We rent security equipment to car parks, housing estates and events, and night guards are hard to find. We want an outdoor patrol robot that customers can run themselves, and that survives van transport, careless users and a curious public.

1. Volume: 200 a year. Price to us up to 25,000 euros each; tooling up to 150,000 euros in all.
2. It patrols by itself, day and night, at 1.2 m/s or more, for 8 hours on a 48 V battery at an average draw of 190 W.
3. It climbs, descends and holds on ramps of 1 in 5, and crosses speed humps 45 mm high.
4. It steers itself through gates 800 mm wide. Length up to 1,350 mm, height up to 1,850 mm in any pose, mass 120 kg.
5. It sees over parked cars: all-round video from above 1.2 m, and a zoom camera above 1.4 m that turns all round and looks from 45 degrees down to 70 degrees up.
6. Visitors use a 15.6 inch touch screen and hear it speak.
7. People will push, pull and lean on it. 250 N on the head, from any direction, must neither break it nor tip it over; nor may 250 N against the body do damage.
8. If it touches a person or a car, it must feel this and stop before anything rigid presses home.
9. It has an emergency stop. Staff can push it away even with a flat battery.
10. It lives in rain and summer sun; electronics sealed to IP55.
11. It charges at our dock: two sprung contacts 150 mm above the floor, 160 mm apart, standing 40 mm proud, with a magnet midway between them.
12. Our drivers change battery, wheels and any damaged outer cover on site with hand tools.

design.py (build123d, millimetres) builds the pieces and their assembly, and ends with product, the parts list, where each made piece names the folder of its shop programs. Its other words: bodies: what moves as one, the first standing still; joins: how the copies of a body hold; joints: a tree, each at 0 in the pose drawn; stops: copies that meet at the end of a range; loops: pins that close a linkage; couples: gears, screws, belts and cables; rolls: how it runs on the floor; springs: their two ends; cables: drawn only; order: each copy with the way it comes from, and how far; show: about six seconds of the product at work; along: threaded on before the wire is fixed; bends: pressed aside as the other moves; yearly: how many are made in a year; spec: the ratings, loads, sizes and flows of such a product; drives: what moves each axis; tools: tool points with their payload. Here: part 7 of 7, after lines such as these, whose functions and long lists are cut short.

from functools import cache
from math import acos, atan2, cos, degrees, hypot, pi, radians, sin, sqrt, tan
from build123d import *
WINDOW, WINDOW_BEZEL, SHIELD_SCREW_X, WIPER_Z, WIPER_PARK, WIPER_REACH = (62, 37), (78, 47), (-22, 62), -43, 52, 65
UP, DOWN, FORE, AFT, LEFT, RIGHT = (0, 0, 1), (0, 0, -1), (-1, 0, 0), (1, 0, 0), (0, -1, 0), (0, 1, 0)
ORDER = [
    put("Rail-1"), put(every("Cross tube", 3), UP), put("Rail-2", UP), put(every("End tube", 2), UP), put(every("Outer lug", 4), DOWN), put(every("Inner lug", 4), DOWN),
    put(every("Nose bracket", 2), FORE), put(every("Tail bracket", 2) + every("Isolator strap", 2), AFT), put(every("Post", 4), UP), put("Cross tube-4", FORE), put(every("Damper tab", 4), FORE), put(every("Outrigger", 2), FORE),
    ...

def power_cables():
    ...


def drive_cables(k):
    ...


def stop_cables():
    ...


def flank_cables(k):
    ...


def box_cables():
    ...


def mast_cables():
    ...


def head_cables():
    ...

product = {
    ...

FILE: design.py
    # 48 V, 40 Ah pack (60 A fuse; the key switch turns it on) -> two-pole breaker and isolator 32 A, behind the flap in the rear fascia -> a contactor in each pole -> both servo drivers, 9 A each at the rated torque and 22 A at the peak; 10 and 4 mm2.
    # The charging strips reach the pack's charge port through copper sleeves and ring lugs. The port is dead until the magnet of the dock, or of the hand charger, closes the reed switch between the strips. The pack reports charge and temperature by CAN.
    # Ahead of the contactors, through the 10 A fuse beside the breaker and a terminal block, the converters: 24 V 4 A (safety relay, contactor coils, brakes), 12 V 15 A (computer, controller board), 5 V 5 A (controller board, sonars, inertial unit).
    # Each wheel servo: an orange cable for motor and brake and a green one for the encoder, to its driver; CAN from the computer; the brake's 24 V through the safety relay.
    # Stop button (two channels) and safety edge -> safety relay, which drops both contactors, both brakes and the 12 V of pan, tilt and wiper; the start button resets it; the controller board reads its state.
    # The key switch's third position, push, opens the stop circuit and gives 24 V to both brakes past the relay, by the drivers' release inputs, so that the robot can be rolled away by hand.
    # With a flat or tripped pack, the locked lever in the rear fascia lifts both brakes by two Bowden cables, with no current; its contact, in series with the stop button, keeps the drives off meanwhile.
    # Controller board, on the computer's USB, with a fuse for each branch: flanks (lamps, beacons) 1 A each, fans 0.5 A, router 1 A, switch 3 A, head board 1 A, head drives 3 A, 5 V (sonar chains, inertial unit) 1 A. A second serial port, on D8 and D9, leads to the head board.
    # Computer: screen (video, touch, microphone, 12 V), loudspeakers, ranger, switch. Switch, with 12 V on the spare pairs: lidar, four ring cameras, and the zoom camera by the slip ring. Router: both antennas.
    # Head board: two DRV8825 drivers at 1.3 A, switched off at rest; pan stepper and home sensor directly; by the slip ring the tilt stepper, tilt home sensor, lamp board with its daylight sensor, and, on a 0.5 A fuse, the wiper by a three-core lead; its park contact closes on the 12 V core, and is read through a divider.
    # The slip ring's rotor leads have crimped JST PH contacts, which pass the shafts' bores bare; their housings are clipped on in neck and pods, and meet PH headers on motor, sensor, lamp board, camera and wiper.
    # Leads are tied to the frame every 150 mm and end in plugs, with slack to set a cover aside; ties, plugs and that slack are left undrawn
    "cables": [*power_cables(), *drive_cables(0), *drive_cables(1), *stop_cables(), *flank_cables(0), *flank_cables(1), *box_cables(), *mast_cables(), *head_cables()],
    "order": ORDER,
    "show": [
        {"move": {"roll": 600, "pan": 60}, "seconds": 1.6},
        {"move": {"pan": -130, "tilt": 35}, "seconds": 1.6},
        {"move": {"tilt": -35, "wiper": 2 * WIPER_PARK}, "seconds": 1},
        {"move": {"roll": 0, "pan": 0, "tilt": 0, "wiper": 0}, "seconds": 1.8},
    ],
    "spec": {
        "size": [1192, 717, 1619], "grams": 120000, "volts": 48, "watts": 190, "run_hours": 8,
        "ip": 55,  # of head, camera ring, computer box, switch box, battery and drives; the body sheds rain and is open below
        "loads": [*({"on": "Head housing-1", "newtons": 250, "way": list(way)} for way in (AFT, FORE)), {"joint": "left wheel", "newton_metres": 110}, {"joint": "pan", "newton_metres": 5}, {"joint": "tilt", "newton_metres": 5}],
    },
}
